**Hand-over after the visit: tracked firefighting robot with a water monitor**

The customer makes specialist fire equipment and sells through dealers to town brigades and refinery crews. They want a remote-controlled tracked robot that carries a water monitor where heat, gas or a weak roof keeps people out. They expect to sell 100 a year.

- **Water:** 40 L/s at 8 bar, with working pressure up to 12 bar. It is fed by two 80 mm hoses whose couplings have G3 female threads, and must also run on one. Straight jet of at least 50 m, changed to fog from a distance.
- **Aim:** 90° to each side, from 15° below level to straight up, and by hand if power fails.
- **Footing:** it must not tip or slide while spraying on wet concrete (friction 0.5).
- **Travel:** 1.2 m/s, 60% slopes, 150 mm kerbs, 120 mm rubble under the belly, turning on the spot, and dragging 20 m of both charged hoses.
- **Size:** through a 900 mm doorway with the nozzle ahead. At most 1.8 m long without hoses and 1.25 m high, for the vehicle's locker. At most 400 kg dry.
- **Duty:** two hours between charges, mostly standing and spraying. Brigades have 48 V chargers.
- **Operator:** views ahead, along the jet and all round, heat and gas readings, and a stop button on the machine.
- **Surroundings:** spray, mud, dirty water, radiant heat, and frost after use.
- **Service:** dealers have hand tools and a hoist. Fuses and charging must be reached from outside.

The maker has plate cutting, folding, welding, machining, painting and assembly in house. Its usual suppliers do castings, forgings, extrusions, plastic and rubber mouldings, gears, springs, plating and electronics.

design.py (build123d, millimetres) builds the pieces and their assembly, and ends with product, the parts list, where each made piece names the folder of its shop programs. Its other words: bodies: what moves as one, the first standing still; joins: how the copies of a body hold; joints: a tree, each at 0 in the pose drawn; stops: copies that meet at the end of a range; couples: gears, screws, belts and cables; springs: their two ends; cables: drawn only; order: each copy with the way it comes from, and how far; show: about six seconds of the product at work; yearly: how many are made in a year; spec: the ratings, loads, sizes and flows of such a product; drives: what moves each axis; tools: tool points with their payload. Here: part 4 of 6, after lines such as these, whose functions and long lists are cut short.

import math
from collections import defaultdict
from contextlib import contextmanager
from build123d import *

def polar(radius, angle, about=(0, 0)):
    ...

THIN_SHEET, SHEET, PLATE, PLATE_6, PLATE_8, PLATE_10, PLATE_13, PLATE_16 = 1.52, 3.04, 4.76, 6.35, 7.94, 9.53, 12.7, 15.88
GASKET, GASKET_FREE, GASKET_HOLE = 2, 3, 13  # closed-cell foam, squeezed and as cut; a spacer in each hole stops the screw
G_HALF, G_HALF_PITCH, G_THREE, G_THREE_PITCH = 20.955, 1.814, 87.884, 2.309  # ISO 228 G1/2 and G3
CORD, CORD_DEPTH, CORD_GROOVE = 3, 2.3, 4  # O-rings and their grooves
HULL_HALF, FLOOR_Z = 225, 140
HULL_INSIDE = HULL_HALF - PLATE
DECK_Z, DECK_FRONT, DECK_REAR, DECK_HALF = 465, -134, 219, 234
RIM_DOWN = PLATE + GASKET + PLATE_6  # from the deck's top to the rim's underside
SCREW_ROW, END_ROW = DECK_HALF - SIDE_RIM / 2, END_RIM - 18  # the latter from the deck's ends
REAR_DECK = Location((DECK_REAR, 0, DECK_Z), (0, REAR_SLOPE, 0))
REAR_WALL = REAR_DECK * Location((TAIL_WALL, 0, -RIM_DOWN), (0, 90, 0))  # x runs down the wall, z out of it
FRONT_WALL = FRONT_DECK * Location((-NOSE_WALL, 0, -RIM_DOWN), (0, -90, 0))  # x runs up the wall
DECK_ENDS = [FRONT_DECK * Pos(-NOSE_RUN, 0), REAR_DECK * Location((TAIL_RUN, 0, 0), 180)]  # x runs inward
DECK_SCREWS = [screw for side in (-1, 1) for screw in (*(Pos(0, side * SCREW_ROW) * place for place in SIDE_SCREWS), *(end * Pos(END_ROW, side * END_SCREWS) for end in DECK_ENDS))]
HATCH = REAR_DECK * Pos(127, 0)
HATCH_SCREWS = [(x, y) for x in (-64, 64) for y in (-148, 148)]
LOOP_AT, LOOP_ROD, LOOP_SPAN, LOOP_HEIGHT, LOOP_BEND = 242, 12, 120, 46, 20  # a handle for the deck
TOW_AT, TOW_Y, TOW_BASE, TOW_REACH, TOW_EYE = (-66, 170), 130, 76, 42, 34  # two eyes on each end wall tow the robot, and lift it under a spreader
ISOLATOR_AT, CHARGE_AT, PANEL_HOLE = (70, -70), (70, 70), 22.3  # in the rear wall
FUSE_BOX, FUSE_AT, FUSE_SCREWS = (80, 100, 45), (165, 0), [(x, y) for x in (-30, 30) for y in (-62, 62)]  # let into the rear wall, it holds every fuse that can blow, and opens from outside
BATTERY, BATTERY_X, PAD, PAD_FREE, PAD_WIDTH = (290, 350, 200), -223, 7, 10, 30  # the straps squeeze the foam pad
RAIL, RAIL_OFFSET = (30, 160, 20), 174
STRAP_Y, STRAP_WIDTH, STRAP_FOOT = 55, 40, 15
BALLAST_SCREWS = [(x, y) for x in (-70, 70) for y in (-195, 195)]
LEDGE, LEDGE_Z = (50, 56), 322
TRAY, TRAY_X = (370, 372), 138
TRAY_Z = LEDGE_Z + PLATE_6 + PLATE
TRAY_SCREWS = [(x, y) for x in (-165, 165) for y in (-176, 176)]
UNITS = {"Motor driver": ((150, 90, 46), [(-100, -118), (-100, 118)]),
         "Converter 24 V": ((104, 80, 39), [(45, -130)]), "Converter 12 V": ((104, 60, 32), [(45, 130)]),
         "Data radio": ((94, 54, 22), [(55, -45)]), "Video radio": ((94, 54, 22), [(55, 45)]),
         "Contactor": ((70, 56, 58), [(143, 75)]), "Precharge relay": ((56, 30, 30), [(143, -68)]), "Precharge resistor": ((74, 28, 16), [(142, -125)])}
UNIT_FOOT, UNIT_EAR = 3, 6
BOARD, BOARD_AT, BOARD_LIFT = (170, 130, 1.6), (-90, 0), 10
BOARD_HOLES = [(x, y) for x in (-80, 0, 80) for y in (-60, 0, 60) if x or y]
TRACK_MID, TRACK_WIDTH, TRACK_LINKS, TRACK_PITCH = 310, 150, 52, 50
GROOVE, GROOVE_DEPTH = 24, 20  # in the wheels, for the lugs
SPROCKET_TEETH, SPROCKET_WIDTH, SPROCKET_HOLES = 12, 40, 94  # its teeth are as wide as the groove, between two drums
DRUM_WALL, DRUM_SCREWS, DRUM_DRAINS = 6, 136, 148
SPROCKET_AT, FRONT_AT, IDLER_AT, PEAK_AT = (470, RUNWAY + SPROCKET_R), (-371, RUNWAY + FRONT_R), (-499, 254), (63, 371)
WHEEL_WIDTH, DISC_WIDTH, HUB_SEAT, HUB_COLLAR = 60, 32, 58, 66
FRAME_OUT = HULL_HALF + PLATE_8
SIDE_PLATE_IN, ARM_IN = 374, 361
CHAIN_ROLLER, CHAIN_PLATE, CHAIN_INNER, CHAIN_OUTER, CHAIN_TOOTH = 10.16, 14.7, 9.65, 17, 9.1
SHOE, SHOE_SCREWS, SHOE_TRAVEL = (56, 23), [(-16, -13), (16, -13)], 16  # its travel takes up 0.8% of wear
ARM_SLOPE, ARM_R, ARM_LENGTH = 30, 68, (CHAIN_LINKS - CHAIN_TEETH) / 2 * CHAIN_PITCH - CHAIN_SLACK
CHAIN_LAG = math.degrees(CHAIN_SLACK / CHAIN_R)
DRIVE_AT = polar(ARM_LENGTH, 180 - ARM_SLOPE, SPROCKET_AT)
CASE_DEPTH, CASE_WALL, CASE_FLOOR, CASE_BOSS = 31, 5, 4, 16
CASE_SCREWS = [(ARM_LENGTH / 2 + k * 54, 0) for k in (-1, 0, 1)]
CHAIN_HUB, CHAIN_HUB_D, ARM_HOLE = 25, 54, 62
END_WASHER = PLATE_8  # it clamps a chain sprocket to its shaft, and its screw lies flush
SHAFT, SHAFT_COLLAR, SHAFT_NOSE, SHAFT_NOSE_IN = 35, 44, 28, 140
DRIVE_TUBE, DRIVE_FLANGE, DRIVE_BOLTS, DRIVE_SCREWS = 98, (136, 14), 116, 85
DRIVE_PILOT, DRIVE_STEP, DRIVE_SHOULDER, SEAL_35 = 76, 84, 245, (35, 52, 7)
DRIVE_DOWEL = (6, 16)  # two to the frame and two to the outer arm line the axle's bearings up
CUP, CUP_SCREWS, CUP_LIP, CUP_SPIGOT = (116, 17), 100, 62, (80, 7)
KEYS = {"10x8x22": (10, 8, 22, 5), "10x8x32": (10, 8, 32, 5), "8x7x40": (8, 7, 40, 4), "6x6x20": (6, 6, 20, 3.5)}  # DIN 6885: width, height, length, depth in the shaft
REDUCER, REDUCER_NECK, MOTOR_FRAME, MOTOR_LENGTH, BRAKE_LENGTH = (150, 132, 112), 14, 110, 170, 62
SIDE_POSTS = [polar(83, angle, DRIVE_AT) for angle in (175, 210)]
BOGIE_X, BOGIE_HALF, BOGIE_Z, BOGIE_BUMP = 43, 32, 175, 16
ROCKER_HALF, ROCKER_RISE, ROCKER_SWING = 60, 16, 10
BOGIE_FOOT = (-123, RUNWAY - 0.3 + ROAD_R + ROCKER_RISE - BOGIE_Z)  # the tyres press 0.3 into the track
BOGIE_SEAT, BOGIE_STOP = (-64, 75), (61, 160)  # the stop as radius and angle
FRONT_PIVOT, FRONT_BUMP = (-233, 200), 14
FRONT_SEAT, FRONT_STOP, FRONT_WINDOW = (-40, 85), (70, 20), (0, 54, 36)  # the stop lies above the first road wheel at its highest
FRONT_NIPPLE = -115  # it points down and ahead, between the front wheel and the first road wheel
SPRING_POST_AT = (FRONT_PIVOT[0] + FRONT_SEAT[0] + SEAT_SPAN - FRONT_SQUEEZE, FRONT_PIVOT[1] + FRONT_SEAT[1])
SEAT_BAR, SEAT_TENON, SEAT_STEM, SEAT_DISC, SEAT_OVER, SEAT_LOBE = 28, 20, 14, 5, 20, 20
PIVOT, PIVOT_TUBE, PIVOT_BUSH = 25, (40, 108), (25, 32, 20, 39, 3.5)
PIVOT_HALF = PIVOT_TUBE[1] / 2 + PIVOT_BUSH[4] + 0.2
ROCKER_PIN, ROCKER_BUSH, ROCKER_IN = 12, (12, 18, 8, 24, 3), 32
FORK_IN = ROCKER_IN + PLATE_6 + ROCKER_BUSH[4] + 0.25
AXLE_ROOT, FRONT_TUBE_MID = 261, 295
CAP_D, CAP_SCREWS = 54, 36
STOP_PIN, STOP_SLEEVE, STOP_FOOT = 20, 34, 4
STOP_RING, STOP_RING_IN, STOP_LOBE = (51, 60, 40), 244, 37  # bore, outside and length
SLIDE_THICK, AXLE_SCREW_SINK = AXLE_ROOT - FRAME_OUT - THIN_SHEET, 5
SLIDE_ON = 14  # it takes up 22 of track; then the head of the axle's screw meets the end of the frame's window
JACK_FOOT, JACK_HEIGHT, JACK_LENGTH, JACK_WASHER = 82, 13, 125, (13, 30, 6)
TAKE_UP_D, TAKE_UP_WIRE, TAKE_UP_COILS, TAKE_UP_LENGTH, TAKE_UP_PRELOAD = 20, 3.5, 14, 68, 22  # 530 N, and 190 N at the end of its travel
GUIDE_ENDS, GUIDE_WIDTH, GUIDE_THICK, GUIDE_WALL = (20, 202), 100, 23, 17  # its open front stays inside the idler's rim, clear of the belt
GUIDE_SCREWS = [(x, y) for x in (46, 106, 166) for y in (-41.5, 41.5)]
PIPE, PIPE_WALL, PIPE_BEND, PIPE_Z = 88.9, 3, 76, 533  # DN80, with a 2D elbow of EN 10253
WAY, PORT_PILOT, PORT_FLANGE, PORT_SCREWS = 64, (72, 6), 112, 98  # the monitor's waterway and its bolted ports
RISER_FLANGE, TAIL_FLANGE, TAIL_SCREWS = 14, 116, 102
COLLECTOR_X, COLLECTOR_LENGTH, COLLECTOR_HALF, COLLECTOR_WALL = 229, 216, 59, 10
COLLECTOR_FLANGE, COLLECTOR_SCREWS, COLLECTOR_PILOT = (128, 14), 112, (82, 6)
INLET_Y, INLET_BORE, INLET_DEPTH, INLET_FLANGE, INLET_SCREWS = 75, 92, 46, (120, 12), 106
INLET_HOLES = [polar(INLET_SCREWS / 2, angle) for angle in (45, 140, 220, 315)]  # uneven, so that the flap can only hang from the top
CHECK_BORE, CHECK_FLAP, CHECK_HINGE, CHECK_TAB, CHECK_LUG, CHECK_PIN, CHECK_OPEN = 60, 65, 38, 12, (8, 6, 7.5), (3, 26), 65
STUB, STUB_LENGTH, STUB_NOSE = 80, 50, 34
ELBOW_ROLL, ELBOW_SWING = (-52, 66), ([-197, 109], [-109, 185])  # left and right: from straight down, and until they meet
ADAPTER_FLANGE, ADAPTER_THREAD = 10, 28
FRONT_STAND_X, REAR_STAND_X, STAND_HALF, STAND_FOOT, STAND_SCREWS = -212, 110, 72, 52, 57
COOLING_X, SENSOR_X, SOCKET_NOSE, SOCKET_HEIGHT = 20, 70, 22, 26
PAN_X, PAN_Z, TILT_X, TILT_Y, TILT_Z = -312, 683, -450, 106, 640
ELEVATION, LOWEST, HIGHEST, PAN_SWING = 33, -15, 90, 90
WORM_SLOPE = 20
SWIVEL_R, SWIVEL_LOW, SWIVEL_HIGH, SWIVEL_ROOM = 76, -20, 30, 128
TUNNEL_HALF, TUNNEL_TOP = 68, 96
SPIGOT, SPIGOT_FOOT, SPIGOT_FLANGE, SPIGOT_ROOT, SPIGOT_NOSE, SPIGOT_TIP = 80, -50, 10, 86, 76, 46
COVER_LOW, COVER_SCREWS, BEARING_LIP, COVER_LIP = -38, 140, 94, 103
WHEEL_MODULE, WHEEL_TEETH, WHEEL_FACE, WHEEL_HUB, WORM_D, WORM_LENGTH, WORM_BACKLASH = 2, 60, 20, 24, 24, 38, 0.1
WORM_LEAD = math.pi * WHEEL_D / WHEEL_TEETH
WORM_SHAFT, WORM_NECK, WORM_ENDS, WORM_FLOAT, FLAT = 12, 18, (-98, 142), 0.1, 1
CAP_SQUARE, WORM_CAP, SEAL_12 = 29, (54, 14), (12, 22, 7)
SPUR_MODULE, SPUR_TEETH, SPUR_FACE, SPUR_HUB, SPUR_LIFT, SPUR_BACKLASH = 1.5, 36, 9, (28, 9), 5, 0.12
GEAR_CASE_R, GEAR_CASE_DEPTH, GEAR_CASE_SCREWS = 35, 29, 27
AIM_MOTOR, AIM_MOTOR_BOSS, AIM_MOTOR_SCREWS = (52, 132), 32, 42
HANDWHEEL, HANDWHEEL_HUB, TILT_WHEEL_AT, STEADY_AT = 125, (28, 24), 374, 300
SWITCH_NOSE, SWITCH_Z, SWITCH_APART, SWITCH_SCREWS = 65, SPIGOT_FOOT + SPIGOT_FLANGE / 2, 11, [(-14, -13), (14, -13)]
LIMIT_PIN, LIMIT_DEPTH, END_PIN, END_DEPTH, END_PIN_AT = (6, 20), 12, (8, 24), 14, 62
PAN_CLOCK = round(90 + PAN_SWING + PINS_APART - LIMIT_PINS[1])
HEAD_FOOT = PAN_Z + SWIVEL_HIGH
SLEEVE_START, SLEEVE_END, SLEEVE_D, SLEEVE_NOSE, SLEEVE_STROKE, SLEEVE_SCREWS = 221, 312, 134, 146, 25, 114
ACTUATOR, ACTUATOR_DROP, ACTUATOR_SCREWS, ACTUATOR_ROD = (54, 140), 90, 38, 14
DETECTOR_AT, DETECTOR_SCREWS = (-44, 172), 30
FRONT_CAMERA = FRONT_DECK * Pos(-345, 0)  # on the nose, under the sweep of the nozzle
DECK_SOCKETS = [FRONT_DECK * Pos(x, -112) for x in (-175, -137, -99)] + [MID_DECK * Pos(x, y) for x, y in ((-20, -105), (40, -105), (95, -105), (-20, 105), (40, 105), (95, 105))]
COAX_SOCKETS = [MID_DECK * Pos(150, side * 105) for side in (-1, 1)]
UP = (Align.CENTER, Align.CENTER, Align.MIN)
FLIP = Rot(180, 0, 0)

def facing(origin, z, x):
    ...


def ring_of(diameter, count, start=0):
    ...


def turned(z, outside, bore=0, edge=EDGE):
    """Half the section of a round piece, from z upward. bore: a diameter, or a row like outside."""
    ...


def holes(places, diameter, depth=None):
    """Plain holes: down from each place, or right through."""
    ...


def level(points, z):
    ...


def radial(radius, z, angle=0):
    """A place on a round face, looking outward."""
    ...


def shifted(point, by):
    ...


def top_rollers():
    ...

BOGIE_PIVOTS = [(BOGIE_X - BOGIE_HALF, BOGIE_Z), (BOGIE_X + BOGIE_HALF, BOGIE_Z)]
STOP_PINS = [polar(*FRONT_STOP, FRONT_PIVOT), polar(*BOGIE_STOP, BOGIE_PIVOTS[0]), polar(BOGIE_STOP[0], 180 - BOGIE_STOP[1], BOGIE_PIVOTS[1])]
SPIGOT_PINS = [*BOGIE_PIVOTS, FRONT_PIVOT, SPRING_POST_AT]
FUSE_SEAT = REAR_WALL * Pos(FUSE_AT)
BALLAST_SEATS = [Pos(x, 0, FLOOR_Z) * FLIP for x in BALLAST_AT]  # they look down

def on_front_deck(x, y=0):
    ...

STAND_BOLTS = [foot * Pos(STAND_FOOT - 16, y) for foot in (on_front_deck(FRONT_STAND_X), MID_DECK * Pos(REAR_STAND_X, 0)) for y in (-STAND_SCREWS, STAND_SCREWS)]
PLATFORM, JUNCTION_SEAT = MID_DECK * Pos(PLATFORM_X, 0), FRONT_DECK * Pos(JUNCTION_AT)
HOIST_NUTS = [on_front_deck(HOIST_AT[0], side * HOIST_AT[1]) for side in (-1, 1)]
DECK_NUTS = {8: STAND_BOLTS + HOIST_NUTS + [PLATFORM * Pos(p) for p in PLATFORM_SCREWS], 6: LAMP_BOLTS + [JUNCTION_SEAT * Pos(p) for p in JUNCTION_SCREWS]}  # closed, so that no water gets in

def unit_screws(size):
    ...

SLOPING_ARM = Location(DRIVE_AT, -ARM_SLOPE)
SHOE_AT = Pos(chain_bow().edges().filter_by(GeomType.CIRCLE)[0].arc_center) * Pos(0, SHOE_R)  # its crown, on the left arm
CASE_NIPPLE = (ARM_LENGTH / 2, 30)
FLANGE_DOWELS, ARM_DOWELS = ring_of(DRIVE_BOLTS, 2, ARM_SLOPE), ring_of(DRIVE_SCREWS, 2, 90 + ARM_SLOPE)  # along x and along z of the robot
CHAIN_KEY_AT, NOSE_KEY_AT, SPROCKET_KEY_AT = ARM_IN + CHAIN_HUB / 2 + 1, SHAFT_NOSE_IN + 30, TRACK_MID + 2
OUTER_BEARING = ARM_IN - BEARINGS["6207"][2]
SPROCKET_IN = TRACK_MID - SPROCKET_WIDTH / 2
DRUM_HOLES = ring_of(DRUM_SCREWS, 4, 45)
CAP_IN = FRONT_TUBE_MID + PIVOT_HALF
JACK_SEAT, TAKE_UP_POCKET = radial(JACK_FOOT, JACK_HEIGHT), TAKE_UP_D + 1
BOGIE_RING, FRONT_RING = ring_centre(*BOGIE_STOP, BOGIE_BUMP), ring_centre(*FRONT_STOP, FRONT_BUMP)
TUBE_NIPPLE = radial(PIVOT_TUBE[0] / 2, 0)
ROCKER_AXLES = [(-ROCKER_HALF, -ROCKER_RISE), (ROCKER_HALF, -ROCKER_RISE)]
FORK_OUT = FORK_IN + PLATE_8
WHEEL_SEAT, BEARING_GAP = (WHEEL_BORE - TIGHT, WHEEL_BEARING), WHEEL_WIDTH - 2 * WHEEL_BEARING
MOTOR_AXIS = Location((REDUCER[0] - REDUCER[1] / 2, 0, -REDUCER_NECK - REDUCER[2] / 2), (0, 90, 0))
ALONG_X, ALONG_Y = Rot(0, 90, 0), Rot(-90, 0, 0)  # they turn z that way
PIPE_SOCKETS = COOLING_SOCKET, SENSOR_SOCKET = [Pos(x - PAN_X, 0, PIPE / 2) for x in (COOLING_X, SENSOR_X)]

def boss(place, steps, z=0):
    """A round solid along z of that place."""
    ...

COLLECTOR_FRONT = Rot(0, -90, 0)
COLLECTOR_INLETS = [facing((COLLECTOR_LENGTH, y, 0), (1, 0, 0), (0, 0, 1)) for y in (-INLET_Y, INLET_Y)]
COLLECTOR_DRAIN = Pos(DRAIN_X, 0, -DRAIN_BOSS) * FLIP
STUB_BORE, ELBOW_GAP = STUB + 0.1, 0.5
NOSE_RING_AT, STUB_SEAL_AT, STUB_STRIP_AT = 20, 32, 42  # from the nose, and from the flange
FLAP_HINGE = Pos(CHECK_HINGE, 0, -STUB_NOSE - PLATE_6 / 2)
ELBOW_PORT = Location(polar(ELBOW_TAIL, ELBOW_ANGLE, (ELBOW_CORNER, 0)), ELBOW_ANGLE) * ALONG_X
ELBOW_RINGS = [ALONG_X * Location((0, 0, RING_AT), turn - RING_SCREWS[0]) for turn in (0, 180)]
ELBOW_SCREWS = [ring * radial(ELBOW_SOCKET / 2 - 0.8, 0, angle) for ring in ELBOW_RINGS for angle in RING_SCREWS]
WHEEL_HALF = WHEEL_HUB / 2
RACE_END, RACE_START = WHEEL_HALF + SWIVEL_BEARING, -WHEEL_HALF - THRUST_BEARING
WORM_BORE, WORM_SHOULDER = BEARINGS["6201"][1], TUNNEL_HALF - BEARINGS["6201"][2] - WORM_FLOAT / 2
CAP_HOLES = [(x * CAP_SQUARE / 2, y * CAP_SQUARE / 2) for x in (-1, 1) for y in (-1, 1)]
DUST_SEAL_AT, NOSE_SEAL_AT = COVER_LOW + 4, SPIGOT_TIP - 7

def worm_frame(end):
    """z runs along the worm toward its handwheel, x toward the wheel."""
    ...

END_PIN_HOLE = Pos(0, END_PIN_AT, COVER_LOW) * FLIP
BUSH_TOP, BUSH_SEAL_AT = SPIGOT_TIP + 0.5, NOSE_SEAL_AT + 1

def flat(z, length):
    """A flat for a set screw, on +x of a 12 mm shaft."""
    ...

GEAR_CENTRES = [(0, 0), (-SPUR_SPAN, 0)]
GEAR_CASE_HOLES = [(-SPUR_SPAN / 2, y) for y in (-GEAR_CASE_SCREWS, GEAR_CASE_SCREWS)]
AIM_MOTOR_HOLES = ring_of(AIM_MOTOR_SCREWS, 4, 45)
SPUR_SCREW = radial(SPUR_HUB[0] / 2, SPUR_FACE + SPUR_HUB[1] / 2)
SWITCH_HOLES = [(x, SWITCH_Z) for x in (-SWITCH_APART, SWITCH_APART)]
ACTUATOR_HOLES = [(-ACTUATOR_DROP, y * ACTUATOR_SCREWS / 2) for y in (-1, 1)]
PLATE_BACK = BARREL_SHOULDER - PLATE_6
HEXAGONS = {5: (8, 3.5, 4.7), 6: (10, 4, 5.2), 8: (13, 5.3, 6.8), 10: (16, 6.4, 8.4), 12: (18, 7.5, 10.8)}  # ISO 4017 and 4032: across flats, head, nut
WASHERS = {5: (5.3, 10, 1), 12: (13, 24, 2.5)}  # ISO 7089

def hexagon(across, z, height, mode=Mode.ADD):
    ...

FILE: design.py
def make_antenna_plug():
    with BuildPart() as plug:
        revolve(turned(0, [(16, 100), (20, 26)], edge=1), Axis.Z)
    return plug.part


def make_detector_body():
    """z = 0 lies on the wall; x is up."""
    with BuildPart() as body:
        Cylinder(54, 46, align=UP)
        with Locations((40, 0, 0)):
            Box(32, 140, 42, align=UP)
        add(boss(radial(50, 23, 180), [(32, 6)]))
        holes([Pos(0, y) * FLIP for y in (-DETECTOR_SCREWS, DETECTOR_SCREWS)], 6, 12)
    return body.part


def make_detector_cover():
    with BuildPart() as cover:
        revolve(turned(0, [(120, 30), (120, 110, 5)], edge=0), Axis.Z)
    return cover.part


def make_detector_probe():
    with BuildPart() as probe:
        revolve(turned(0, [(26, 18), (42, 40), (34, 8)], edge=1), Axis.Z)
    return probe.part


def make_aim_motor():
    """z = 0 is its face; the shaft points along +z."""
    diameter, length = AIM_MOTOR
    with BuildPart() as motor:
        revolve(turned(-length, [(diameter - 6, 16), (diameter - 2, length - 62), (diameter, 46), (AIM_MOTOR_BOSS, 3)], [(0, length - 12), (WORM_SHAFT + 0.1, 15)]), Axis.Z)
        holes(level(AIM_MOTOR_HOLES, 0), 4, 9)
    return motor.part


def make_aim_motor_shaft():
    with BuildPart() as shaft:
        revolve(turned(-12, [(WORM_SHAFT, 42)]), Axis.Z)
        flat(16, 14)
    return shaft.part


def make_limit_switch():
    with BuildPart() as switch:
        revolve(turned(0, [(8, 42), (6, 6)], edge=0.3), Axis.Z)
    return switch.part


def make_actuator():
    """z = 0 is its face; the rod comes out along +z."""
    diameter, length = ACTUATOR
    with BuildPart() as actuator:
        revolve(turned(-length, [(diameter, length - 40), (diameter + 6, 40)], [(0, length - 60), (22.1, SLEEVE_STROKE + 6), (ACTUATOR_ROD + 0.1, 54 - SLEEVE_STROKE)], 2), Axis.Z)
        holes(level([(0, y) for _, y in ACTUATOR_HOLES], 0), 5, 11)
    return actuator.part


ROD_OUT = SLEEVE_START - PLATE_6 - PLATE_BACK


def make_actuator_rod():
    with BuildPart() as rod:
        revolve(turned(SLEEVE_STROKE - 60, [(22, 6), (ACTUATOR_ROD, 54 - SLEEVE_STROKE + ROD_OUT)]), Axis.Z)
        holes([Pos(0, 0, ROD_OUT)], 8, 16)
    return rod.part


COUPLING_LENGTH, BUMPER_AT, HOSE = 140, 40, 86


def make_hose_coupling():
    """Both halves, locked: ribbed G3 socket, claws, and the hose tail with three bindings."""
    claws = BUMPER_AT - 10
    with BuildPart() as coupling:
        revolve(turned(0, [(104, claws), (128, 38), (122, 2), (128, 6), (128, 104, 8), (104, COUPLING_LENGTH - BUMPER_AT - 90), *[(108, 6), (104, 6)] * 3, (110, 10)],
                       [(G_THREE, ADAPTER_THREAD), (WAY + 6, COUPLING_LENGTH - ADAPTER_THREAD)], 1), Axis.Z)
        with Locations((0, 0, 4)):
            with PolarLocations(55, 6):
                Box(10, 10, claws - 3, align=UP)  # for the spanner
    return coupling.part


def make_coupling_bumper():
    with BuildPart() as bumper:
        revolve(turned(0, [(150, 26)], 124, 0), Axis.Z)  # stretched over the coupling
        fillet(bumper.edges().filter_by(GeomType.CIRCLE).sort_by(SortBy.RADIUS)[-2:], 9)
    return bumper.part


def make_cooling_valve():
    with BuildPart() as valve:
        revolve(turned(-13, [(G_HALF, 13), (30, 34), (14, 4), (34, 40)]), Axis.Z)
        add(boss(Pos(0, 0, 18) * ALONG_Y, [(12, 28)]))  # outlet to the spray head
        add(boss(Pos(0, 0, 8) * ALONG_Y * FLIP, [(8, 24)]))  # vent, through which the line empties
    return valve.part


SENSOR_PLUG = (0, 30, 56)  # where the lead leaves the angled plug


def make_pressure_sensor():
    _, reach, height = SENSOR_PLUG
    with BuildPart() as sensor:
        revolve(turned(-13, [(G_HALF, 13), (22, height - 12), (27, 24)]), Axis.Z)
        hexagon(27, 0, 10)
        add(boss(Pos(0, 0, height) * ALONG_Y, [(16, reach)]))
    return sensor.part


def make_drain_cock():
    """Its handle lies toward +x and its spout toward +y; it is shut."""
    with BuildPart() as cock:
        revolve(turned(-13, [(G_HALF, 13), (28, 19)], [(12, 26), (0, 6)]), Axis.Z)
        add(boss(Pos(0, 12, 11) * ALONG_Y, [(14, 22)]))
        holes([Pos(0, 34, 11) * ALONG_Y], 10, 20)
        add(boss(radial(12, 11), [(10, 26)]))
        with Locations((38, 0, 11)):
            Box(14, 38, 8)
    return cock.part


def make_spray_head():
    with BuildPart() as head:
        revolve(turned(-19, [(9, 8), (12, 11), (14, 35), (24, 14), (24, 10, 6)], edge=0), Axis.Z)
        hexagon(19, 0, 8)
    return head.part


# ---------------------------------------------------------------- where the copies go, and in what order
PLACES, BODIES, STEPS, RIDING = defaultdict(list), defaultdict(list, hull=[]), [[]], ["hull"]
JOINS, JOINTS, STOPS, COUPLES, SPRINGS, DRIVES, MARKS = [], [], [], [], [], [], {}
SIDES = {-1: "left", 1: "right"}
X, Y, Z, BACK = (1, 0, 0), (0, 1, 0), (0, 0, 1), (0, 0, -1)
WORLD = Location()


def spot(place, point=(0, 0, 0)):
    return [round(c, 3) + 0 for c in (place * Pos(point)).position]


def way(place, direction=Z):
    return [round(c, 5) + 0 for c in (place * Pos(direction)).position - place.position]


def each(frame, points, z=0):
    return [frame * Pos(x, y, z) for x, y in points]


def copy(name, place, body=None):
    PLACES[name].append(place)
    BODIES[body or RIDING[-1]].append(f"{name}-{len(PLACES[name])}")
    return BODIES[body or RIDING[-1]][-1]


def step(labels, direction, travel=80, **more):
    STEPS[-1].append({"put": labels, "from": list(direction), "travel": travel, **more} if STEPS[-1] else {"put": labels})


def fit(name, place, come=Z, travel=80, body=None, **joins):
    """One copy, which comes along that axis of its own; weld=, press= or glue= name what it is joined to."""
    label = copy(name, place, body)
    step([label], way(place, come), travel)
    for how, others in joins.items():
        JOINS.extend([label, other, how] for other in ([others] if isinstance(others, str) else others))
    return label


def fit_all(name, places, travel=60, then=()):
    """Copies that don't touch each other; those that come from one side share a step. then: the further way out."""
    labels, sides = [copy(name, place) for place in places], defaultdict(list)
    for label, place in zip(labels, places):
        sides[tuple(way(place))].append(label)
    for direction, together in sides.items():
        if then:
            STEPS[-1].append({"put": together, "path": [[round(c * travel, 3) for c in direction], *then]})
        else:
            step(together, direction, travel)
    return labels


def screws(kind, size, length, places, then=()):
    return fit_all(f"{kind} M{size}x{length}", places, length + (6 if kind == "Countersunk screw" else 2), then)


def wound(name, place):
    label = copy(name, place)
    STEPS[-1].append({"put": [label], "in_place": "wound"})
    return label


def dowels(size, places, seat):
    """Pressed into that copy."""
    pins = fit_all("Dowel pin {}x{}".format(*size), places, size[1] + 2)
    pressed(*((pin, seat) for pin in pins))
    return pins


def unit(parts, direction, travel=80):
    """The parts (name, place, body) of one bought unit."""
    labels = [copy(*part) for part in parts]
    step(labels, direction, travel)
    return labels


@contextmanager
def riding(body):
    RIDING.append(body)
    yield
    RIDING.pop()


@contextmanager
def group(name, direction, travel=200, **more):
    """Built aside, then put in as one."""
    STEPS.append([])
    yield
    steps = STEPS.pop()
    STEPS[-1].append({"group": name, "steps": steps})
    if all("group" in earlier for earlier in STEPS[-1]):
        STEPS[-1].append({"put": [f"@{name}"]})
    else:
        step([f"@{name}"], direction, travel, **more)


def bearing(size, place, inner_body, outer_body, come=Z, travel=100):
    return unit([(f"Inner ring {size}", place, inner_body), (f"Outer ring {size}", place, outer_body)], way(place, come), travel)


def pressed(*pairs):
    JOINS.extend([a, b, "press"] for a, b in pairs)


def hinge(name, on, place, axis=None, **more):
    JOINTS.append({"name": name, "type": "hinge", "on": on, "moves": name, "at": spot(place), "axis": list(axis or way(place)), **more})


def key(size, shaft, diameter, z):
    return fit_all(f"Key {size}", [shaft * radial(diameter / 2 - KEYS[size][3], z)], 6, [way(shaft, (0, 0, math.copysign(60, z - HULL_HALF if z else 1)))])


def port_seal(place, pilot=PORT_PILOT):
    return fit(f"O-ring {pilot[0]}", place * Pos(0, 0, -CORD_DEPTH / 2), travel=20)


def upright(side, out, thickness):
    """For a plate drawn in (x, z), whose inner face stands that far from the middle plane."""
    return Plane.XZ.offset(out if side < 0 else -out - thickness).location


def axial(side, at, out, angle=0):
    """z points outward; x lies at that angle in the side view."""
    x, z = polar(1, angle)
    return facing((at[0], side * out, at[1]), (0, side, 0), (x, 0, z))


def out_of_hull(side):
    return [[0, -side * 70, 0], [0, 0, 340]]


def hull_bolts(side, points, under=0):
    return screws("Cap screw", 12, 30, [axial(side, p, HULL_INSIDE - under) * FLIP for p in points], out_of_hull(side))


def inward(side):
    """From a plate's own axes: the way to its outer side."""
    return 0, 0, -side


# Hull
FLOOR = Pos(BATTERY_X, 0, FLOOR_Z + PLATE)
TRAY_TOP = Pos(TRAY_X, 0, TRAY_Z)


def weld_nuts(size, places, plate):
    """Behind each place."""
    JOINS.extend([nut, plate, "weld"] for nut in fit_all(f"Weld nut M{size}", [place * FLIP for place in places], 20))

def weld_hull():
    tub = fit("Hull tub", WORLD)
    for x in (-RAIL_OFFSET, RAIL_OFFSET):
        fit("Floor rail", FLOOR * Pos(x, 0), travel=20, weld=tub)
    weld_nuts(6, each(FUSE_SEAT, FUSE_SCREWS, -PLATE), tub)
    weld_nuts(8, [place for seat in BALLAST_SEATS for place in each(seat, BALLAST_SCREWS, -PLATE)], tub)  # before the sides, whose own nuts would hang over them
    sides = []
    for side in SIDES:
        fit("Battery stop", upright(side, BATTERY[1] / 2 + 1, PLATE_6) * Pos(BATTERY_X, FLOOR_Z + PLATE), Y, 20, weld=tub)
        with group(f"{SIDES[side]} wall", (0, side, 0), 80):
            sides.append(fit("Hull side", upright(side, HULL_INSIDE, PLATE), weld=tub))
            weld_nuts(8, each(axial(side, IDLER_AT, HULL_INSIDE), GUIDE_SCREWS), sides[-1])
        for x, _ in TRAY_SCREWS[::2]:
            fit("Tray ledge", Location((TRAY_X + x, side * HULL_INSIDE, LEDGE_Z), (0, 0, 90 - side * 90)), travel=200, weld=sides[-1])
        for wall, along in zip((FRONT_WALL, REAR_WALL), TOW_AT):
            fit("Tow eye", wall * Pos(along, side * TOW_Y) * Rot(90, 0, 0) * Pos(0, 0, -PLATE_13 / 2), Y, weld=tub)
    ends = [fit("End rim", end * Pos(0, 0, -RIM_DOWN), weld=tub) for end in DECK_ENDS]
    for side, wall in zip(SIDES, sides):
        fit("Side rim", Pos(0, side * SCREW_ROW), weld=[wall, *ends])


def fit_ballast():
    fit_all("Ballast plate", BALLAST_SEATS)
    screws("Countersunk screw", 8, 30, [place for seat in BALLAST_SEATS for place in each(seat, BALLAST_SCREWS, PLATE_16)])


def fill_hull():
    fit("Battery pad", FLOOR, travel=340, glue="Hull tub-1")
    fit("Battery", FLOOR * Pos(0, 0, PAD), travel=340)
    straps = each(FLOOR, [(0, -STRAP_Y), (0, STRAP_Y)], RAIL[2])
    fit_all("Battery strap", straps, travel=320)
    screws("Cap screw", 8, 12, [strap * Pos(x, 0, SHEET) for strap in straps for x in (-RAIL_OFFSET, RAIL_OFFSET)])
    for name, at in (("Isolator", ISOLATOR_AT), ("Charging socket", CHARGE_AT)):
        fit(name, REAR_WALL * Pos(at))
        fit("Panel nut", REAR_WALL * Pos(*at, -PLATE) * FLIP, travel=48)
    fit("Fuse box", FUSE_SEAT)
    screws("Cap screw", 6, 20, each(FUSE_SEAT, FUSE_SCREWS, 5))
    with group("electronics", Z):
        fit("Electronics tray", TRAY_TOP)
        for name, (size, places) in UNITS.items():
            fit_all(name, each(TRAY_TOP, places))
        screws("Cap screw", 4, 8, [TRAY_TOP * Pos(at) * Pos(*p, UNIT_FOOT) for size, places in UNITS.values() for at in places for p in unit_screws(size)])
        board = TRAY_TOP * Pos(BOARD_AT)
        fit_all("Standoff", each(board, BOARD_HOLES))
        fit("Controller board", board * Pos(0, 0, BOARD_LIFT))
        screws("Cap screw", 3, 6, each(board, BOARD_HOLES, BOARD_LIFT + BOARD[2]))
    screws("Cap screw", 6, 12, each(TRAY_TOP, TRAY_SCREWS))


def small_camera(place, shelf):
    fit("Small camera", place)
    screws("Button screw", 4, 10, [place * Pos(0, y, -shelf) * FLIP for y in (-10, 10)])


def close_hull():
    for k, (side, end) in enumerate(zip(SIDES, DECK_ENDS), 1):
        fit("Side gasket", Pos(0, side * SCREW_ROW), glue=f"Side rim-{k}")
        fit("End gasket", end * Pos(0, 0, -PLATE - GASKET), glue=f"End rim-{k}")
    fit_all("Gasket spacer", [place * Pos(0, 0, -PLATE - GASKET) for place in DECK_SCREWS], 10)
    with group("deck", Z):
        deck = fit("Deck", WORLD)
        for size, places in DECK_NUTS.items():
            weld_nuts(size, [place * Pos(0, 0, -PLATE) for place in places], deck)
        fit("Hatch frame", HATCH, weld=deck)
        fit("Lifting loop", REAR_DECK * Pos(LOOP_AT, 0), weld=deck)
        fit("Cable gland", JUNCTION_SEAT * Pos(0, 0, -PLATE) * FLIP)
        fit_all("Deck socket", DECK_SOCKETS)
        for place in COAX_SOCKETS:
            fit("Coax socket", place, BACK, 30)
        fit_all("Coax nut", COAX_SOCKETS, 20)
        small_camera(FRONT_CAMERA, PLATE)
    screws("Button screw", 6, 16, DECK_SCREWS)
    screws("Button screw", 8, 16, HOIST_NUTS)
    fit("Hatch gasket", HATCH * Pos(0, 0, PLATE_10), glue="Hatch frame-1")
    fit_all("Gasket spacer", each(HATCH, HATCH_SCREWS, PLATE_10), 10)
    fit("Hatch", HATCH * Pos(0, 0, PLATE_10 + GASKET))
    screws("Button screw", 6, 20, each(HATCH, HATCH_SCREWS, 2 * PLATE_10 + GASKET))


# Running gear
def gear_motor(side, frame):
    """The gear motor in the hull, and the shaft that it drives."""
    hand, drive = SIDES[side], f"{SIDES[side]} drive"
    shaft, seat = axial(side, DRIVE_AT, 0, 90 + CHAIN_LAG - ARM_SLOPE), axial(side, DRIVE_AT, FRAME_OUT, side * ARM_SLOPE)
    dowels(DRIVE_DOWEL, each(seat, FLANGE_DOWELS, -7), frame)
    with group(f"{hand} drive housing", way(seat), 120):
        housing = fit("Drive housing", seat)
        dowels(DRIVE_DOWEL, each(seat, ARM_DOWELS, ARM_IN - FRAME_OUT - DRIVE_DOWEL[1] + 7), housing)
        fit("Shaft seal 35", shaft * Pos(0, 0, DRIVE_SHOULDER - SEAL_35[2] - 1), travel=140, press=housing)
        with group(f"{hand} drive shaft", way(shaft), 240):
            spindle = fit("Drive shaft", shaft, body=drive)
            for z, come in ((DRIVE_SHOULDER, BACK), (OUTER_BEARING, Z)):
                pressed((bearing("6207", shaft * Pos(0, 0, z), drive, "hull", come, 130)[0], spindle))
        fit("O-ring 76", shaft * Pos(0, 0, HULL_HALF + CORD_DEPTH / 2), BACK, 100)
        with riding(drive):
            key("8x7x40", shaft, SHAFT_NOSE, NOSE_KEY_AT)
    wall = axial(side, DRIVE_AT, HULL_INSIDE, 180)
    motor = [copy("Drive reducer", wall), copy("Drive output", shaft * Pos(0, 0, HULL_INSIDE), drive),
             copy("Drive motor", wall * MOTOR_AXIS), copy("Drive brake", wall * MOTOR_AXIS * Pos(0, 0, MOTOR_LENGTH))]
    STEPS[-1].append({"put": motor, "path": [[0, -side * 84, 0], [0, 0, 330]]})
    screws("Cap screw", 10, 40, each(seat, ring_of(DRIVE_BOLTS, 4, 45 + ARM_SLOPE), DRIVE_FLANGE[1]))
    # 48 V, 1.5 kW, 3000 rpm through 25 : 1 at 88%; 1.2 m/s on the track
    DRIVES.append({"joint": drive, "by": motor[:2], "rated": 105, "peak": 260, "speed": 720, "brake": True})
    return shaft


def final_drive(side, shaft):
    """The chain from the drive shaft to the track's sprocket."""
    hand, drive, rear = SIDES[side], f"{SIDES[side]} drive", f"{SIDES[side]} sprocket"
    axle, arm = axial(side, SPROCKET_AT, 0, -90 - ARM_SLOPE), axial(side, DRIVE_AT, ARM_IN, -ARM_SLOPE)
    inner_cup, outer_cup = axial(side, SPROCKET_AT, FRAME_OUT, -ARM_SLOPE), arm * Pos(ARM_LENGTH, 0) * FLIP
    with group(f"{hand} inner cup", way(inner_cup), 40):
        cups = [fit("Bearing cup", inner_cup)]
        races = [bearing("6207", inner_cup, rear, "hull")]
    screws("Cap screw", 8, 25, each(inner_cup, ring_of(CUP_SCREWS, 4, 45), CUP[1]))
    with riding(rear):
        stub = fit("Rear axle", axle)
        key("10x8x32", axle, SHAFT, SPROCKET_KEY_AT)
        with group(rear, way(axle), 130):
            sprocket = fit("Track sprocket", axle * Pos(0, 0, SPROCKET_IN))
            for drum in (axle * Pos(0, 0, TRACK_MID) * turn * Pos(0, 0, GROOVE / 2) for turn in (WORLD, FLIP)):
                fit("Sprocket drum", drum)
                screws("Cap screw", 6, 16, each(drum, DRUM_HOLES, DRUM_WALL))
        fit("Axle spacer", axle * Pos(0, 0, SPROCKET_IN + SPROCKET_WIDTH))
    shoe = arm * Location((SHOE_AT.position.X, -side * SHOE_AT.position.Y), 90 + 90 * side)
    with group(f"{hand} outer arm", way(arm), 60):
        fit("Outer arm" if side < 0 else "Right outer arm", arm)
        cups.append(fit("Bearing cup", outer_cup))
        races.append(bearing("6207", outer_cup, rear, "hull"))
        screws("Cap screw", 8, 25, each(outer_cup, ring_of(CUP_SCREWS, 4, 45), CUP[1]))
        fit("Grease nipple", arm * Pos(CASE_NIPPLE[0], -side * CASE_NIPPLE[1]) * FLIP, travel=20)
        fit("Chain shoe", shoe * Pos(0, 0, PLATE_8))
        fit("Shoe plate", shoe, BACK)
        screws("Hex bolt", 8, 25, [place * FLIP for place in each(shoe, SHOE_SCREWS, -SHEET)])
    pressed(*((inner, stub) for inner, _ in races), *((outer, cup) for (_, outer), cup in zip(races, cups)))
    screws("Countersunk screw", 6, 20, each(arm, ring_of(DRIVE_SCREWS, 6, 30), PLATE_8))
    wheels = []
    for body, place in ((drive, shaft), (rear, axle)):
        with riding(body):
            key("10x8x22", place, SHAFT, CHAIN_KEY_AT)
            wheels.append(fit("Chain sprocket", place * Pos(0, 0, ARM_IN)))
            fit("End washer", place * Pos(0, 0, ARM_IN + CHAIN_HUB))
            screws("Countersunk screw", 10, 25, [place * Pos(0, 0, ARM_IN + CHAIN_HUB + END_WASHER)])
        hinge(body, "hull", place * Pos(0, 0, TRACK_MID), (0, -1, 0))
    chain = wound("Drive chain", upright(side, ARM_IN + CHAIN_HUB - CHAIN_TOOTH / 2, 0) * SLOPING_ARM)  # and closed by its connecting link
    fit("Chain case", arm * Pos(0, 0, PLATE_8))
    screws("Button screw", 6, 40, each(arm, CASE_SCREWS, PLATE_8 + CASE_DEPTH))
    COUPLES.append({"follows": rear, "drive": drive, "between": wheels[::-1], "belt": chain})
    return sprocket


def tyres(name, middle, rims):
    return [fit(name, middle * turn * Pos(0, 0, GROOVE / 2), glue=rim) for turn, rim in zip((WORLD, FLIP), rims)]


def stub_wheel(name, kind, middle, axle):
    """A wheel on two bearings, pushed onto an axle that stands out from the frame."""
    carrier = RIDING[-1]
    with group(name, way(middle), 80):
        with riding(name):
            hub = tread = fit("Top roller" if kind == "Top" else "Wheel hub", middle)
            if kind != "Top":
                tread = tyres(f"{kind} tyre", middle, [fit(f"{kind} disc", middle * turn * Pos(0, 0, GROOVE / 2), glue=hub) for turn in (WORLD, FLIP)])[0]
        races = [bearing("6204", middle * FLIP * Pos(0, 0, BEARING_GAP / 2), carrier, name)]
        fit("Bearing spacer", middle)
        races.append(bearing("6204", middle * Pos(0, 0, BEARING_GAP / 2), carrier, name))
    pressed(*((outer, hub) for _, outer in races), *((inner, axle) for inner, _ in races))
    fit("Large washer", middle * Pos(0, 0, WHEEL_WIDTH / 2))
    screws("Hex bolt", 10, 20, [middle * Pos(0, 0, WHEEL_WIDTH / 2 + 2.5)])
    hinge(name, carrier, middle, (0, -1, 0))
    return name, tread


def road_wheel(name, middle):
    carrier = RIDING[-1]
    with group(name, way(middle), 80):
        with riding(name):
            wheel = fit("Road wheel", middle)
            tread = tyres("Road tyre", middle, [wheel, wheel])[0]
        races = [bearing("6204", middle * FLIP * Pos(0, 0, BEARING_GAP / 2), carrier, name)]
        axle = fit("Road axle", middle)
        races.append(bearing("6204", middle * Pos(0, 0, BEARING_GAP / 2), carrier, name))
        fit_all("Shim", [middle * turn * Pos(0, 0, WHEEL_WIDTH / 2) for turn in (WORLD, FLIP)])
    pressed(*((outer, wheel) for _, outer in races), *((inner, axle) for inner, _ in races))
    hinge(name, carrier, middle, (0, -1, 0))
    return name, tread


def spring_seat(bar, place):
    """place: on the bar's axis, with x toward the spring."""
    fit("Spring seat", place * radial(SEAT_BAR / 2, 0), travel=30, press=bar)
    return [RIDING[-1], spot(place, (SEAT_BAR / 2 + SEAT_DISC, 0, 0))]


def spring(name, start, end):
    label = copy(name, Pos(start[1]) * ALONG_X)
    STEPS[-1].append({"put": [label], "path": [[0, 0, 40], [0, math.copysign(120, start[1][1]), 0]]})  # a spring compressor shortens it to pass the seats' guides
    SPRINGS.append({"copy": label, "from": start, "to": end})


def pivot_bushes(tube, middle):
    for turn in (WORLD, FLIP):
        fit("Pivot bush", middle * turn * Pos(0, 0, PIVOT_TUBE[1] / 2), press=tube)
    fit("Grease nipple", middle * TUBE_NIPPLE, travel=20)


def stop_ring(side, at, plate):
    return fit("Stop ring", axial(side, at, STOP_RING_IN), BACK, 50, weld=plate)


def bogie(side, end, sleeve):
    """One arm with its rocker and two road wheels; end is +1 at the front."""
    name = f"{SIDES[side]} {'front' if end > 0 else 'rear'}"
    arm, rocker, at = f"{name} bogie", f"{name} rocker", BOGIE_PIVOTS[end < 0]
    pivot = facing((at[0], side * TRACK_MID, at[1]), (0, -end, 0), (end, 0, 0))
    foot, nipple_down, wheels = pivot * Pos(BOGIE_FOOT), pivot * Rot(0, 0, -90), []
    with group(arm, (0, side, 0), 140), riding(arm):
        tube = fit("Pivot tube", nipple_down)
        plates = [fit("Bogie arm", pivot * Pos(0, 0, -FORK_OUT), BACK, weld=tube)]
        bar = fit("Seat bar", pivot * Pos(BOGIE_SEAT), weld=plates[0])
        plates.append(fit("Bogie arm", pivot * Pos(0, 0, FORK_IN), weld=[tube, bar]))
        ring = stop_ring(side, spot(pivot * Pos(BOGIE_RING))[::2], plates[side * end > 0])
        seat = spring_seat(bar, pivot * Pos(BOGIE_SEAT))
        pivot_bushes(tube, nipple_down)
        with group(rocker, BACK, 100), riding(rocker):
            cheeks = [fit("Rocker plate", foot * Pos(0, 0, -ROCKER_IN - PLATE_6))]
            for k, place in enumerate(each(foot, ROCKER_AXLES)):
                wheels.append(road_wheel(f"{name} road wheel {k + 1}", place))
            cheeks.append(fit("Rocker plate", foot * Pos(0, 0, ROCKER_IN)))
            for turn, cheek in zip((FLIP, WORLD), cheeks):
                fit("Rocker bush", foot * turn * Pos(0, 0, ROCKER_IN + PLATE_6), press=cheek)
            heads = screws("Cap screw", 8, 20, [place * turn * Pos(0, 0, ROCKER_IN + PLATE_6) for turn in (FLIP, WORLD) for place in each(foot, ROCKER_AXLES)])
        pin = axial(side, (spot(foot)[0], spot(foot)[2]), TRACK_MID)
        fit("Rocker pin", pin, travel=120)
        fit("Circlip 12", pin * Pos(0, 0, -FORK_OUT - 1.25), BACK, 10)
    fit("Circlip 25", axial(side, at, TRACK_MID + PIVOT_HALF + 0.05), travel=10)
    hinge(arm, "hull", pivot, way(pivot, BACK), range=[0, BOGIE_BUMP])
    hinge(rocker, arm, foot, range=[-ROCKER_SWING, ROCKER_SWING], after={arm: BOGIE_BUMP})
    STOPS.extend({"joint": arm, "at": angle, "between": [ring, sleeve]} for angle in (0, BOGIE_BUMP))
    STOPS.extend({"joint": rocker, "at": angle, "between": [head, plates[0]]} for angle, head in zip((-ROCKER_SWING, ROCKER_SWING), heads))
    return seat, wheels


def front_arm(side, sleeve):
    arm = f"{SIDES[side]} front arm"
    pivot, peg = axial(side, FRONT_PIVOT, FRONT_TUBE_MID, FRONT_NIPPLE), axial(side, shifted(FRONT_PIVOT, FRONT_SEAT), TRACK_MID)
    with group(arm, way(pivot), 140), riding(arm):
        plate = fit("Front arm", upright(side, AXLE_ROOT - PLATE_13, PLATE_13) * Pos(FRONT_PIVOT))
        tube = fit("Pivot tube", pivot, weld=plate)
        ring = stop_ring(side, shifted(FRONT_PIVOT, FRONT_RING), plate)
        seat = spring_seat(fit("Seat peg", peg, weld=plate), peg)
        pivot_bushes(tube, pivot)
        axle = fit("Wheel axle", axial(side, FRONT_AT, AXLE_ROOT))
        screws("Hex bolt", 12, 30, [axial(side, FRONT_AT, AXLE_ROOT - PLATE_13) * FLIP])
        wheel = stub_wheel(f"{SIDES[side]} front wheel", "Front", axial(side, FRONT_AT, TRACK_MID), axle)
    hinge(arm, "hull", pivot, Y, range=[0, FRONT_BUMP])
    STOPS.extend({"joint": arm, "at": angle, "between": [ring, sleeve]} for angle in (0, FRONT_BUMP))
    cap = axial(side, FRONT_PIVOT, CAP_IN)
    fit("Pivot cap", cap)
    screws("Cap screw", 10, 25, [cap * Pos(0, 0, SIDE_PLATE_IN - CAP_IN - 11)])
    return seat, wheel


def idler(side, frame):
    """The stud is set in the guide with locking compound; the thin nut locks the other."""
    name, bed = f"{SIDES[side]} take-up", axial(side, IDLER_AT, FRAME_OUT + THIN_SHEET)
    jack = bed * JACK_SEAT
    fit("Wear plate", bed)
    with group(name, way(bed), 60):
        fit("Slide guide", bed)
        fit(f"Stud M12x{JACK_LENGTH}", jack * Pos(0, 0, GUIDE_ENDS[1] - JACK_FOOT), travel=JACK_LENGTH + 2)
        for nut, z in (("Thin nut M12", JACK_WASHER[2] + HEXAGONS[12][2]), ("Nut M12", JACK_WASHER[2])):
            fit(nut, jack * Pos(0, 0, z), BACK, 30)
        washer = fit("Thick washer", jack, BACK, 20)
        coil_spring = fit("Take-up spring", jack * Pos(0, 0, -TAKE_UP_LENGTH), BACK, 20)
        with group(f"{name} slide", way(jack, BACK), 110), riding(name):
            slide = fit("Tension slide", bed)
            axle = fit("Wheel axle", bed * Pos(0, 0, SLIDE_THICK))
            screw, = screws("Cap screw", 12, 40, [bed * Pos(0, 0, AXLE_SCREW_SINK) * FLIP])
    screws("Button screw", 8, 50, each(bed, GUIDE_SCREWS, GUIDE_THICK))
    JOINTS.append({"name": name, "type": "slide", "on": "hull", "moves": name, "at": spot(bed), "axis": [-1, 0, 0], "range": [0, SLIDE_ON], "after": {f"{SIDES[side]} front arm": FRONT_BUMP}})
    STOPS.extend({"joint": name, "at": travel, "between": pair} for travel, pair in ((0, [slide, washer]), (SLIDE_ON, [screw, frame])))
    SPRINGS.append({"copy": coil_spring, "from": [name, spot(jack, (0, 0, -TAKE_UP_LENGTH))], "to": ["hull", spot(jack)]})
    with riding(name):
        return stub_wheel(f"{SIDES[side]} idler", "Idler", axial(side, IDLER_AT, TRACK_MID), axle)


def frame_and_pins(side):
    frame = fit("Track frame", upright(side, HULL_HALF, PLATE_8), inward(side))
    for name, points in (("Bogie pin", BOGIE_PIVOTS), ("Front pin", [FRONT_PIVOT]), ("Side post", SIDE_POSTS), ("Roller axle", top_rollers())):
        axles = fit_all(name, [axial(side, p, FRAME_OUT) for p in points])
    post = axial(side, SPRING_POST_AT, FRAME_OUT, 180)
    seat = spring_seat(fit("Spring post", post), post * Pos(0, 0, TRACK_MID - FRAME_OUT))  # a bar in the seat's hole turns it to the spring
    fit_all("Washer M12", [axial(side, p, HULL_INSIDE) * FLIP for p in SPIGOT_PINS], 10, out_of_hull(side))
    hull_bolts(side, SPIGOT_PINS, under=WASHERS[12][2])
    hull_bolts(side, SIDE_POSTS + top_rollers())
    pins = fit_all("Stop pin", [axial(side, p, FRAME_OUT) for p in STOP_PINS])
    hull_bolts(side, STOP_PINS)
    return frame, seat, axles, [fit("Stop sleeve", axial(side, p, FRAME_OUT + STOP_FOOT), glue=pin) for p, pin in zip(STOP_PINS, pins)]


def track_side(side):
    frame, post, axles, sleeves = frame_and_pins(side)
    shaft = gear_motor(side, frame)
    wheels = [idler(side, frame), *(stub_wheel(f"{SIDES[side]} top roller {k + 1}", "Top", axial(side, p, TRACK_MID), axles[k]) for k, p in enumerate(top_rollers()))]
    sprocket = final_drive(side, shaft)
    seat, wheel = front_arm(side, sleeves[0])
    spring("Front spring", seat, post)
    (front, first), (rear, second) = bogie(side, 1, sleeves[1]), bogie(side, -1, sleeves[2])
    spring("Suspension spring", front, rear)
    track = wound("Track", upright(side, TRACK_MID, 0))  # it is endless: with the idler slid back it is levered on from the side, then tightened
    COUPLES.extend({"follows": name, "drive": f"{SIDES[side]} sprocket", "between": [tread, sprocket], "belt": track} for name, tread in (*wheels, wheel, *first, *second))
    fit("Side plate", upright(side, SIDE_PLATE_IN, PLATE), inward(side))
    screws("Button screw", 8, 20, [axial(side, p, SIDE_PLATE_IN + PLATE) for p in SIDE_POSTS])
    screws("Button screw", 6, 16, each(axial(side, FRONT_PIVOT, SIDE_PLATE_IN + PLATE), ring_of(CAP_SCREWS, 3)))


# Pipework
PAN = facing((PAN_X, 0, PAN_Z), Z, (0, -1, 0))
TILT = facing((TILT_X, TILT_Y, TILT_Z), Y, (-math.cos(math.radians(WORM_SLOPE)), 0, -math.sin(math.radians(WORM_SLOPE))))
FEED, COLLECTOR, HEAD = Pos(PAN_X, 0, PIPE_Z), Pos(COLLECTOR_X, 0, PIPE_Z), Pos(PAN_X, 0, HEAD_FOOT)
JET = Location((TILT_X, 0, TILT_Z), (0, ELEVATION - 180, 0))  # x along the jet
NOZZLE = JET * ALONG_X


def inlet(side):
    """Check valve, swivel elbow and hose coupling."""
    hand, mouth = SIDES[side], COLLECTOR * COLLECTOR_INLETS[side > 0]
    pivot, neck = mouth * FLAP_HINGE, mouth * Pos(0, 0, INLET_FLANGE[1])
    with group(f"{hand} inlet stub", X, 60):
        stub = fit("Inlet stub", mouth)
        fit("O-ring 87", mouth * Pos(0, 0, NOSE_RING_AT - STUB_NOSE), BACK, 40)
        fit("Check flap", pivot, BACK, 20, f"{hand} check valve")
        dowels(CHECK_PIN, [pivot * ALONG_Y * Pos(0, 0, -CHECK_PIN[1] / 2)], stub)
        seal = fit("O-ring 75", neck * Pos(0, 0, STUB_SEAL_AT), travel=30)
        wound("Guide strip 80", neck * Pos(0, 0, STUB_STRIP_AT))
    hinge(f"{hand} check valve", "hull", pivot, way(pivot, (0, -1, 0)), range=[0, CHECK_OPEN], holds_by="load")
    screws("Cap screw", 6, 16, each(mouth, INLET_HOLES, INLET_FLANGE[1] - 6.5))
    elbow = Pos(spot(neck, (0, 0, ELBOW_GAP))) * Rot(ELBOW_ROLL[side > 0] - 90, 0, 0)
    tail = MARKS[f"{hand} hose"] = elbow * ELBOW_PORT
    with riding(f"{hand} inlet"):
        for ring in ELBOW_RINGS:
            fit("Half ring", elbow * ring, Y, 40)
        with group(f"{hand} inlet", X, 60):
            casting = fit("Inlet elbow", elbow)
            port_seal(tail)
            fit("Coupling adapter", tail)
            screws("Cap screw", 6, 12, each(tail, ring_of(TAIL_SCREWS, 4, 45), ADAPTER_FLANGE - 6.5))
            with group(f"{hand} coupling", way(tail), 40):
                coupling = fit("Hose coupling", tail * Pos(0, 0, ADAPTER_FLANGE))
                fit("Coupling bumper", tail * Pos(0, 0, ADAPTER_FLANGE + BUMPER_AT), travel=110, press=coupling)
        screws("Countersunk screw", 8, 20, [elbow * place for place in ELBOW_SCREWS])
    hinge(f"{hand} inlet", "hull", mouth, range=ELBOW_SWING[side > 0], holds_by=[seal, casting])  # the O-ring only steadies it: its hose sets the angle


def pipework():
    with group("pipework", Z, 100):
        tube = fit("Feed pipe", FEED)
        fit("Riser flange", PAN * Pos(0, 0, SPIGOT_FOOT) * Rot(0, 0, PAN_CLOCK), weld=fit("Pipe elbow", FEED, (-1, 0, 0), weld=tube))
        fit("Pipe flange", COLLECTOR * ALONG_X, weld=tube)
        fit("Front stand", Pos(on_front_deck(FRONT_STAND_X).position), BACK, weld=tube)
        fit("Rear stand", Pos(REAR_STAND_X, 0, DECK_Z), BACK, weld=tube)
        for socket in PIPE_SOCKETS:
            fit("Pipe socket", FEED * socket, weld=tube)
        for name, socket in zip(("Cooling valve", "Pressure sensor"), PIPE_SOCKETS):
            fit(name, FEED * socket * Pos(0, 0, SOCKET_HEIGHT))
        with group("collector", X, 40):
            fit("Collector", COLLECTOR)
            fit("Drain cock", COLLECTOR * COLLECTOR_DRAIN)
            port_seal(COLLECTOR * COLLECTOR_FRONT, COLLECTOR_PILOT)
            for side in SIDES:
                inlet(side)
        for place in each(COLLECTOR * COLLECTOR_FRONT, ring_of(COLLECTOR_SCREWS, 4, 45), COLLECTOR_FLANGE[1]):
            screws("Hex bolt", 8, 25, [place], [[0, 2 * spot(place)[1], 0]])
    screws("Cap screw", 8, 20, [place * Pos(0, 0, PLATE) for place in STAND_BOLTS])


# Monitor
def worm_gearing(axis, frame, end, motor_name):
    """Worm, its bearings, the spur pair and the gear motor; they ride on the housing."""
    carrier, spindle, rotor = RIDING[-1], f"{axis} worm", f"{axis} motor"
    line = frame * worm_frame(end)
    worm = copy("Worm", line, spindle)
    step([worm], way(line), 180, lead=round(WORM_LEAD, 4), at=spot(line))
    for turn in (WORLD, FLIP):
        inner, _ = bearing("6201", line * turn * Pos(0, 0, WORM_SHOULDER), spindle, carrier)
        pressed((inner, worm))
    front, back = line * Pos(0, 0, TUNNEL_HALF), line * FLIP * Pos(0, 0, TUNNEL_HALF)
    cap = fit("Worm cap", front, travel=90)
    fit("Shaft seal 12", front * Pos(0, 0, WORM_CAP[1] - SEAL_12[2]), press=cap)
    screws("Cap screw", 4, 25, each(front, CAP_HOLES, WORM_CAP[1]))
    fit("Gear plate", back)
    screws("Cap screw", 4, 16, each(back, CAP_HOLES, PLATE_6))
    face = MARKS[rotor] = back * Pos(GEAR_CENTRES[1])
    pinion = face * Rot(0, 0, 180 / SPUR_TEETH)
    motor = unit([(motor_name, face), (f"{motor_name} shaft", pinion, rotor)], way(face, BACK), 40)
    screws("Cap screw", 4, 12, each(face, AIM_MOTOR_HOLES, PLATE_6))
    gears = []
    for body, place in ((spindle, back), (rotor, pinion)):
        with riding(body), group(f"{body} gear", way(place), 30):
            gears.append(fit("Spur gear", place * Pos(0, 0, PLATE_6 + SPUR_LIFT)))
            screws("Set screw", 5, 8, [place * Pos(0, 0, PLATE_6 + SPUR_LIFT) * SPUR_SCREW * Pos(0, 0, -1)])
        hinge(body, carrier, place, way(line))
    fit("Gear cover", back * Pos(0, 0, PLATE_6))
    screws("Cap screw", 5, 35, each(back, GEAR_CASE_HOLES, PLATE_6 + GEAR_CASE_DEPTH))
    COUPLES.append({"follows": rotor, "drive": spindle, "ratio": -1, "between": gears[::-1]})
    return line, worm, motor


def handwheel(place):
    fit("Handwheel", place)
    screws("Set screw", 5, 8, [place * radial(HANDWHEEL_HUB[0] / 2 - 1, -16)])

def swivel(axis, frame, end, clock, spigot_body, housing_body, limits):
    """A water swivel with its worm gear; the spigot is bolted down first. limits: the pin that ends the range, by the joint's angle."""
    spigot = frame * Rot(0, 0, clock)
    with riding(spigot_body):
        port_seal(spigot * Pos(0, 0, SPIGOT_FOOT))
        with group(f"{axis} spigot", way(spigot), 20):
            pins = dowels(LIMIT_PIN, [spigot * radial(PORT_FLANGE / 2 - LIMIT_DEPTH, SWITCH_Z, angle) for angle in limits.values()], fit("Swivel spigot", spigot))
        screws("Cap screw", 6, 12, each(spigot, ring_of(PORT_SCREWS, 6), SPIGOT_FOOT + SPIGOT_FLANGE - 6.5))
        fit("O-ring 81", spigot * Pos(0, 0, DUST_SEAL_AT))
        with group(f"{axis} cover", way(frame), 100), riding(housing_body):
            stop, = dowels(END_PIN, [frame * END_PIN_HOLE * Pos(0, 0, -END_DEPTH)], fit("Swivel cover", frame))
        bearing("61916", frame * Pos(0, 0, RACE_START), spigot_body, housing_body)
        key("6x6x20", spigot, SPIGOT, 0)
        wheel = fit("Worm wheel", spigot)
        bearing("61816", frame * Pos(0, 0, WHEEL_HALF), spigot_body, housing_body)
        fit("Circlip 80", spigot * Pos(0, 0, RACE_END), travel=30)
        fit("O-ring 71", spigot * Pos(0, 0, NOSE_SEAL_AT), travel=20)
    with riding(housing_body):
        with group(f"{axis} housing", way(frame), 80):
            housing = fit("Swivel housing", frame)
            fit("Seal bush", frame, travel=30, press=housing)
            fit("O-ring 81", frame * Pos(0, 0, BUSH_SEAL_AT), travel=20)
        screws("Cap screw", 5, 50, each(frame, ring_of(COVER_SCREWS, 4, 45), SWIVEL_HIGH - 9))
        plate = frame * facing((0, TUNNEL_TOP, 0), Y, (-1, 0, 0))
        fit("Switch plate", plate)
        screws("Button screw", 4, 10, each(plate, SWITCH_SCREWS, SHEET))
        fit_all("Limit switch", each(plate, SWITCH_HOLES, SWITCH_NOSE - TUNNEL_TOP))
        fit_all("Thin nut M8x1", each(plate, SWITCH_HOLES, SHEET), 20)
        line, worm, motor = worm_gearing(axis, frame, end, f"{axis.capitalize()} motor")
    STOPS.extend({"joint": axis, "at": angle, "between": [pin, stop]} for angle, pin in zip(limits, pins))
    COUPLES.append({"follows": f"{axis} worm", "drive": axis, "ratio": -WHEEL_TEETH, "between": [worm, wheel]})
    return line, motor
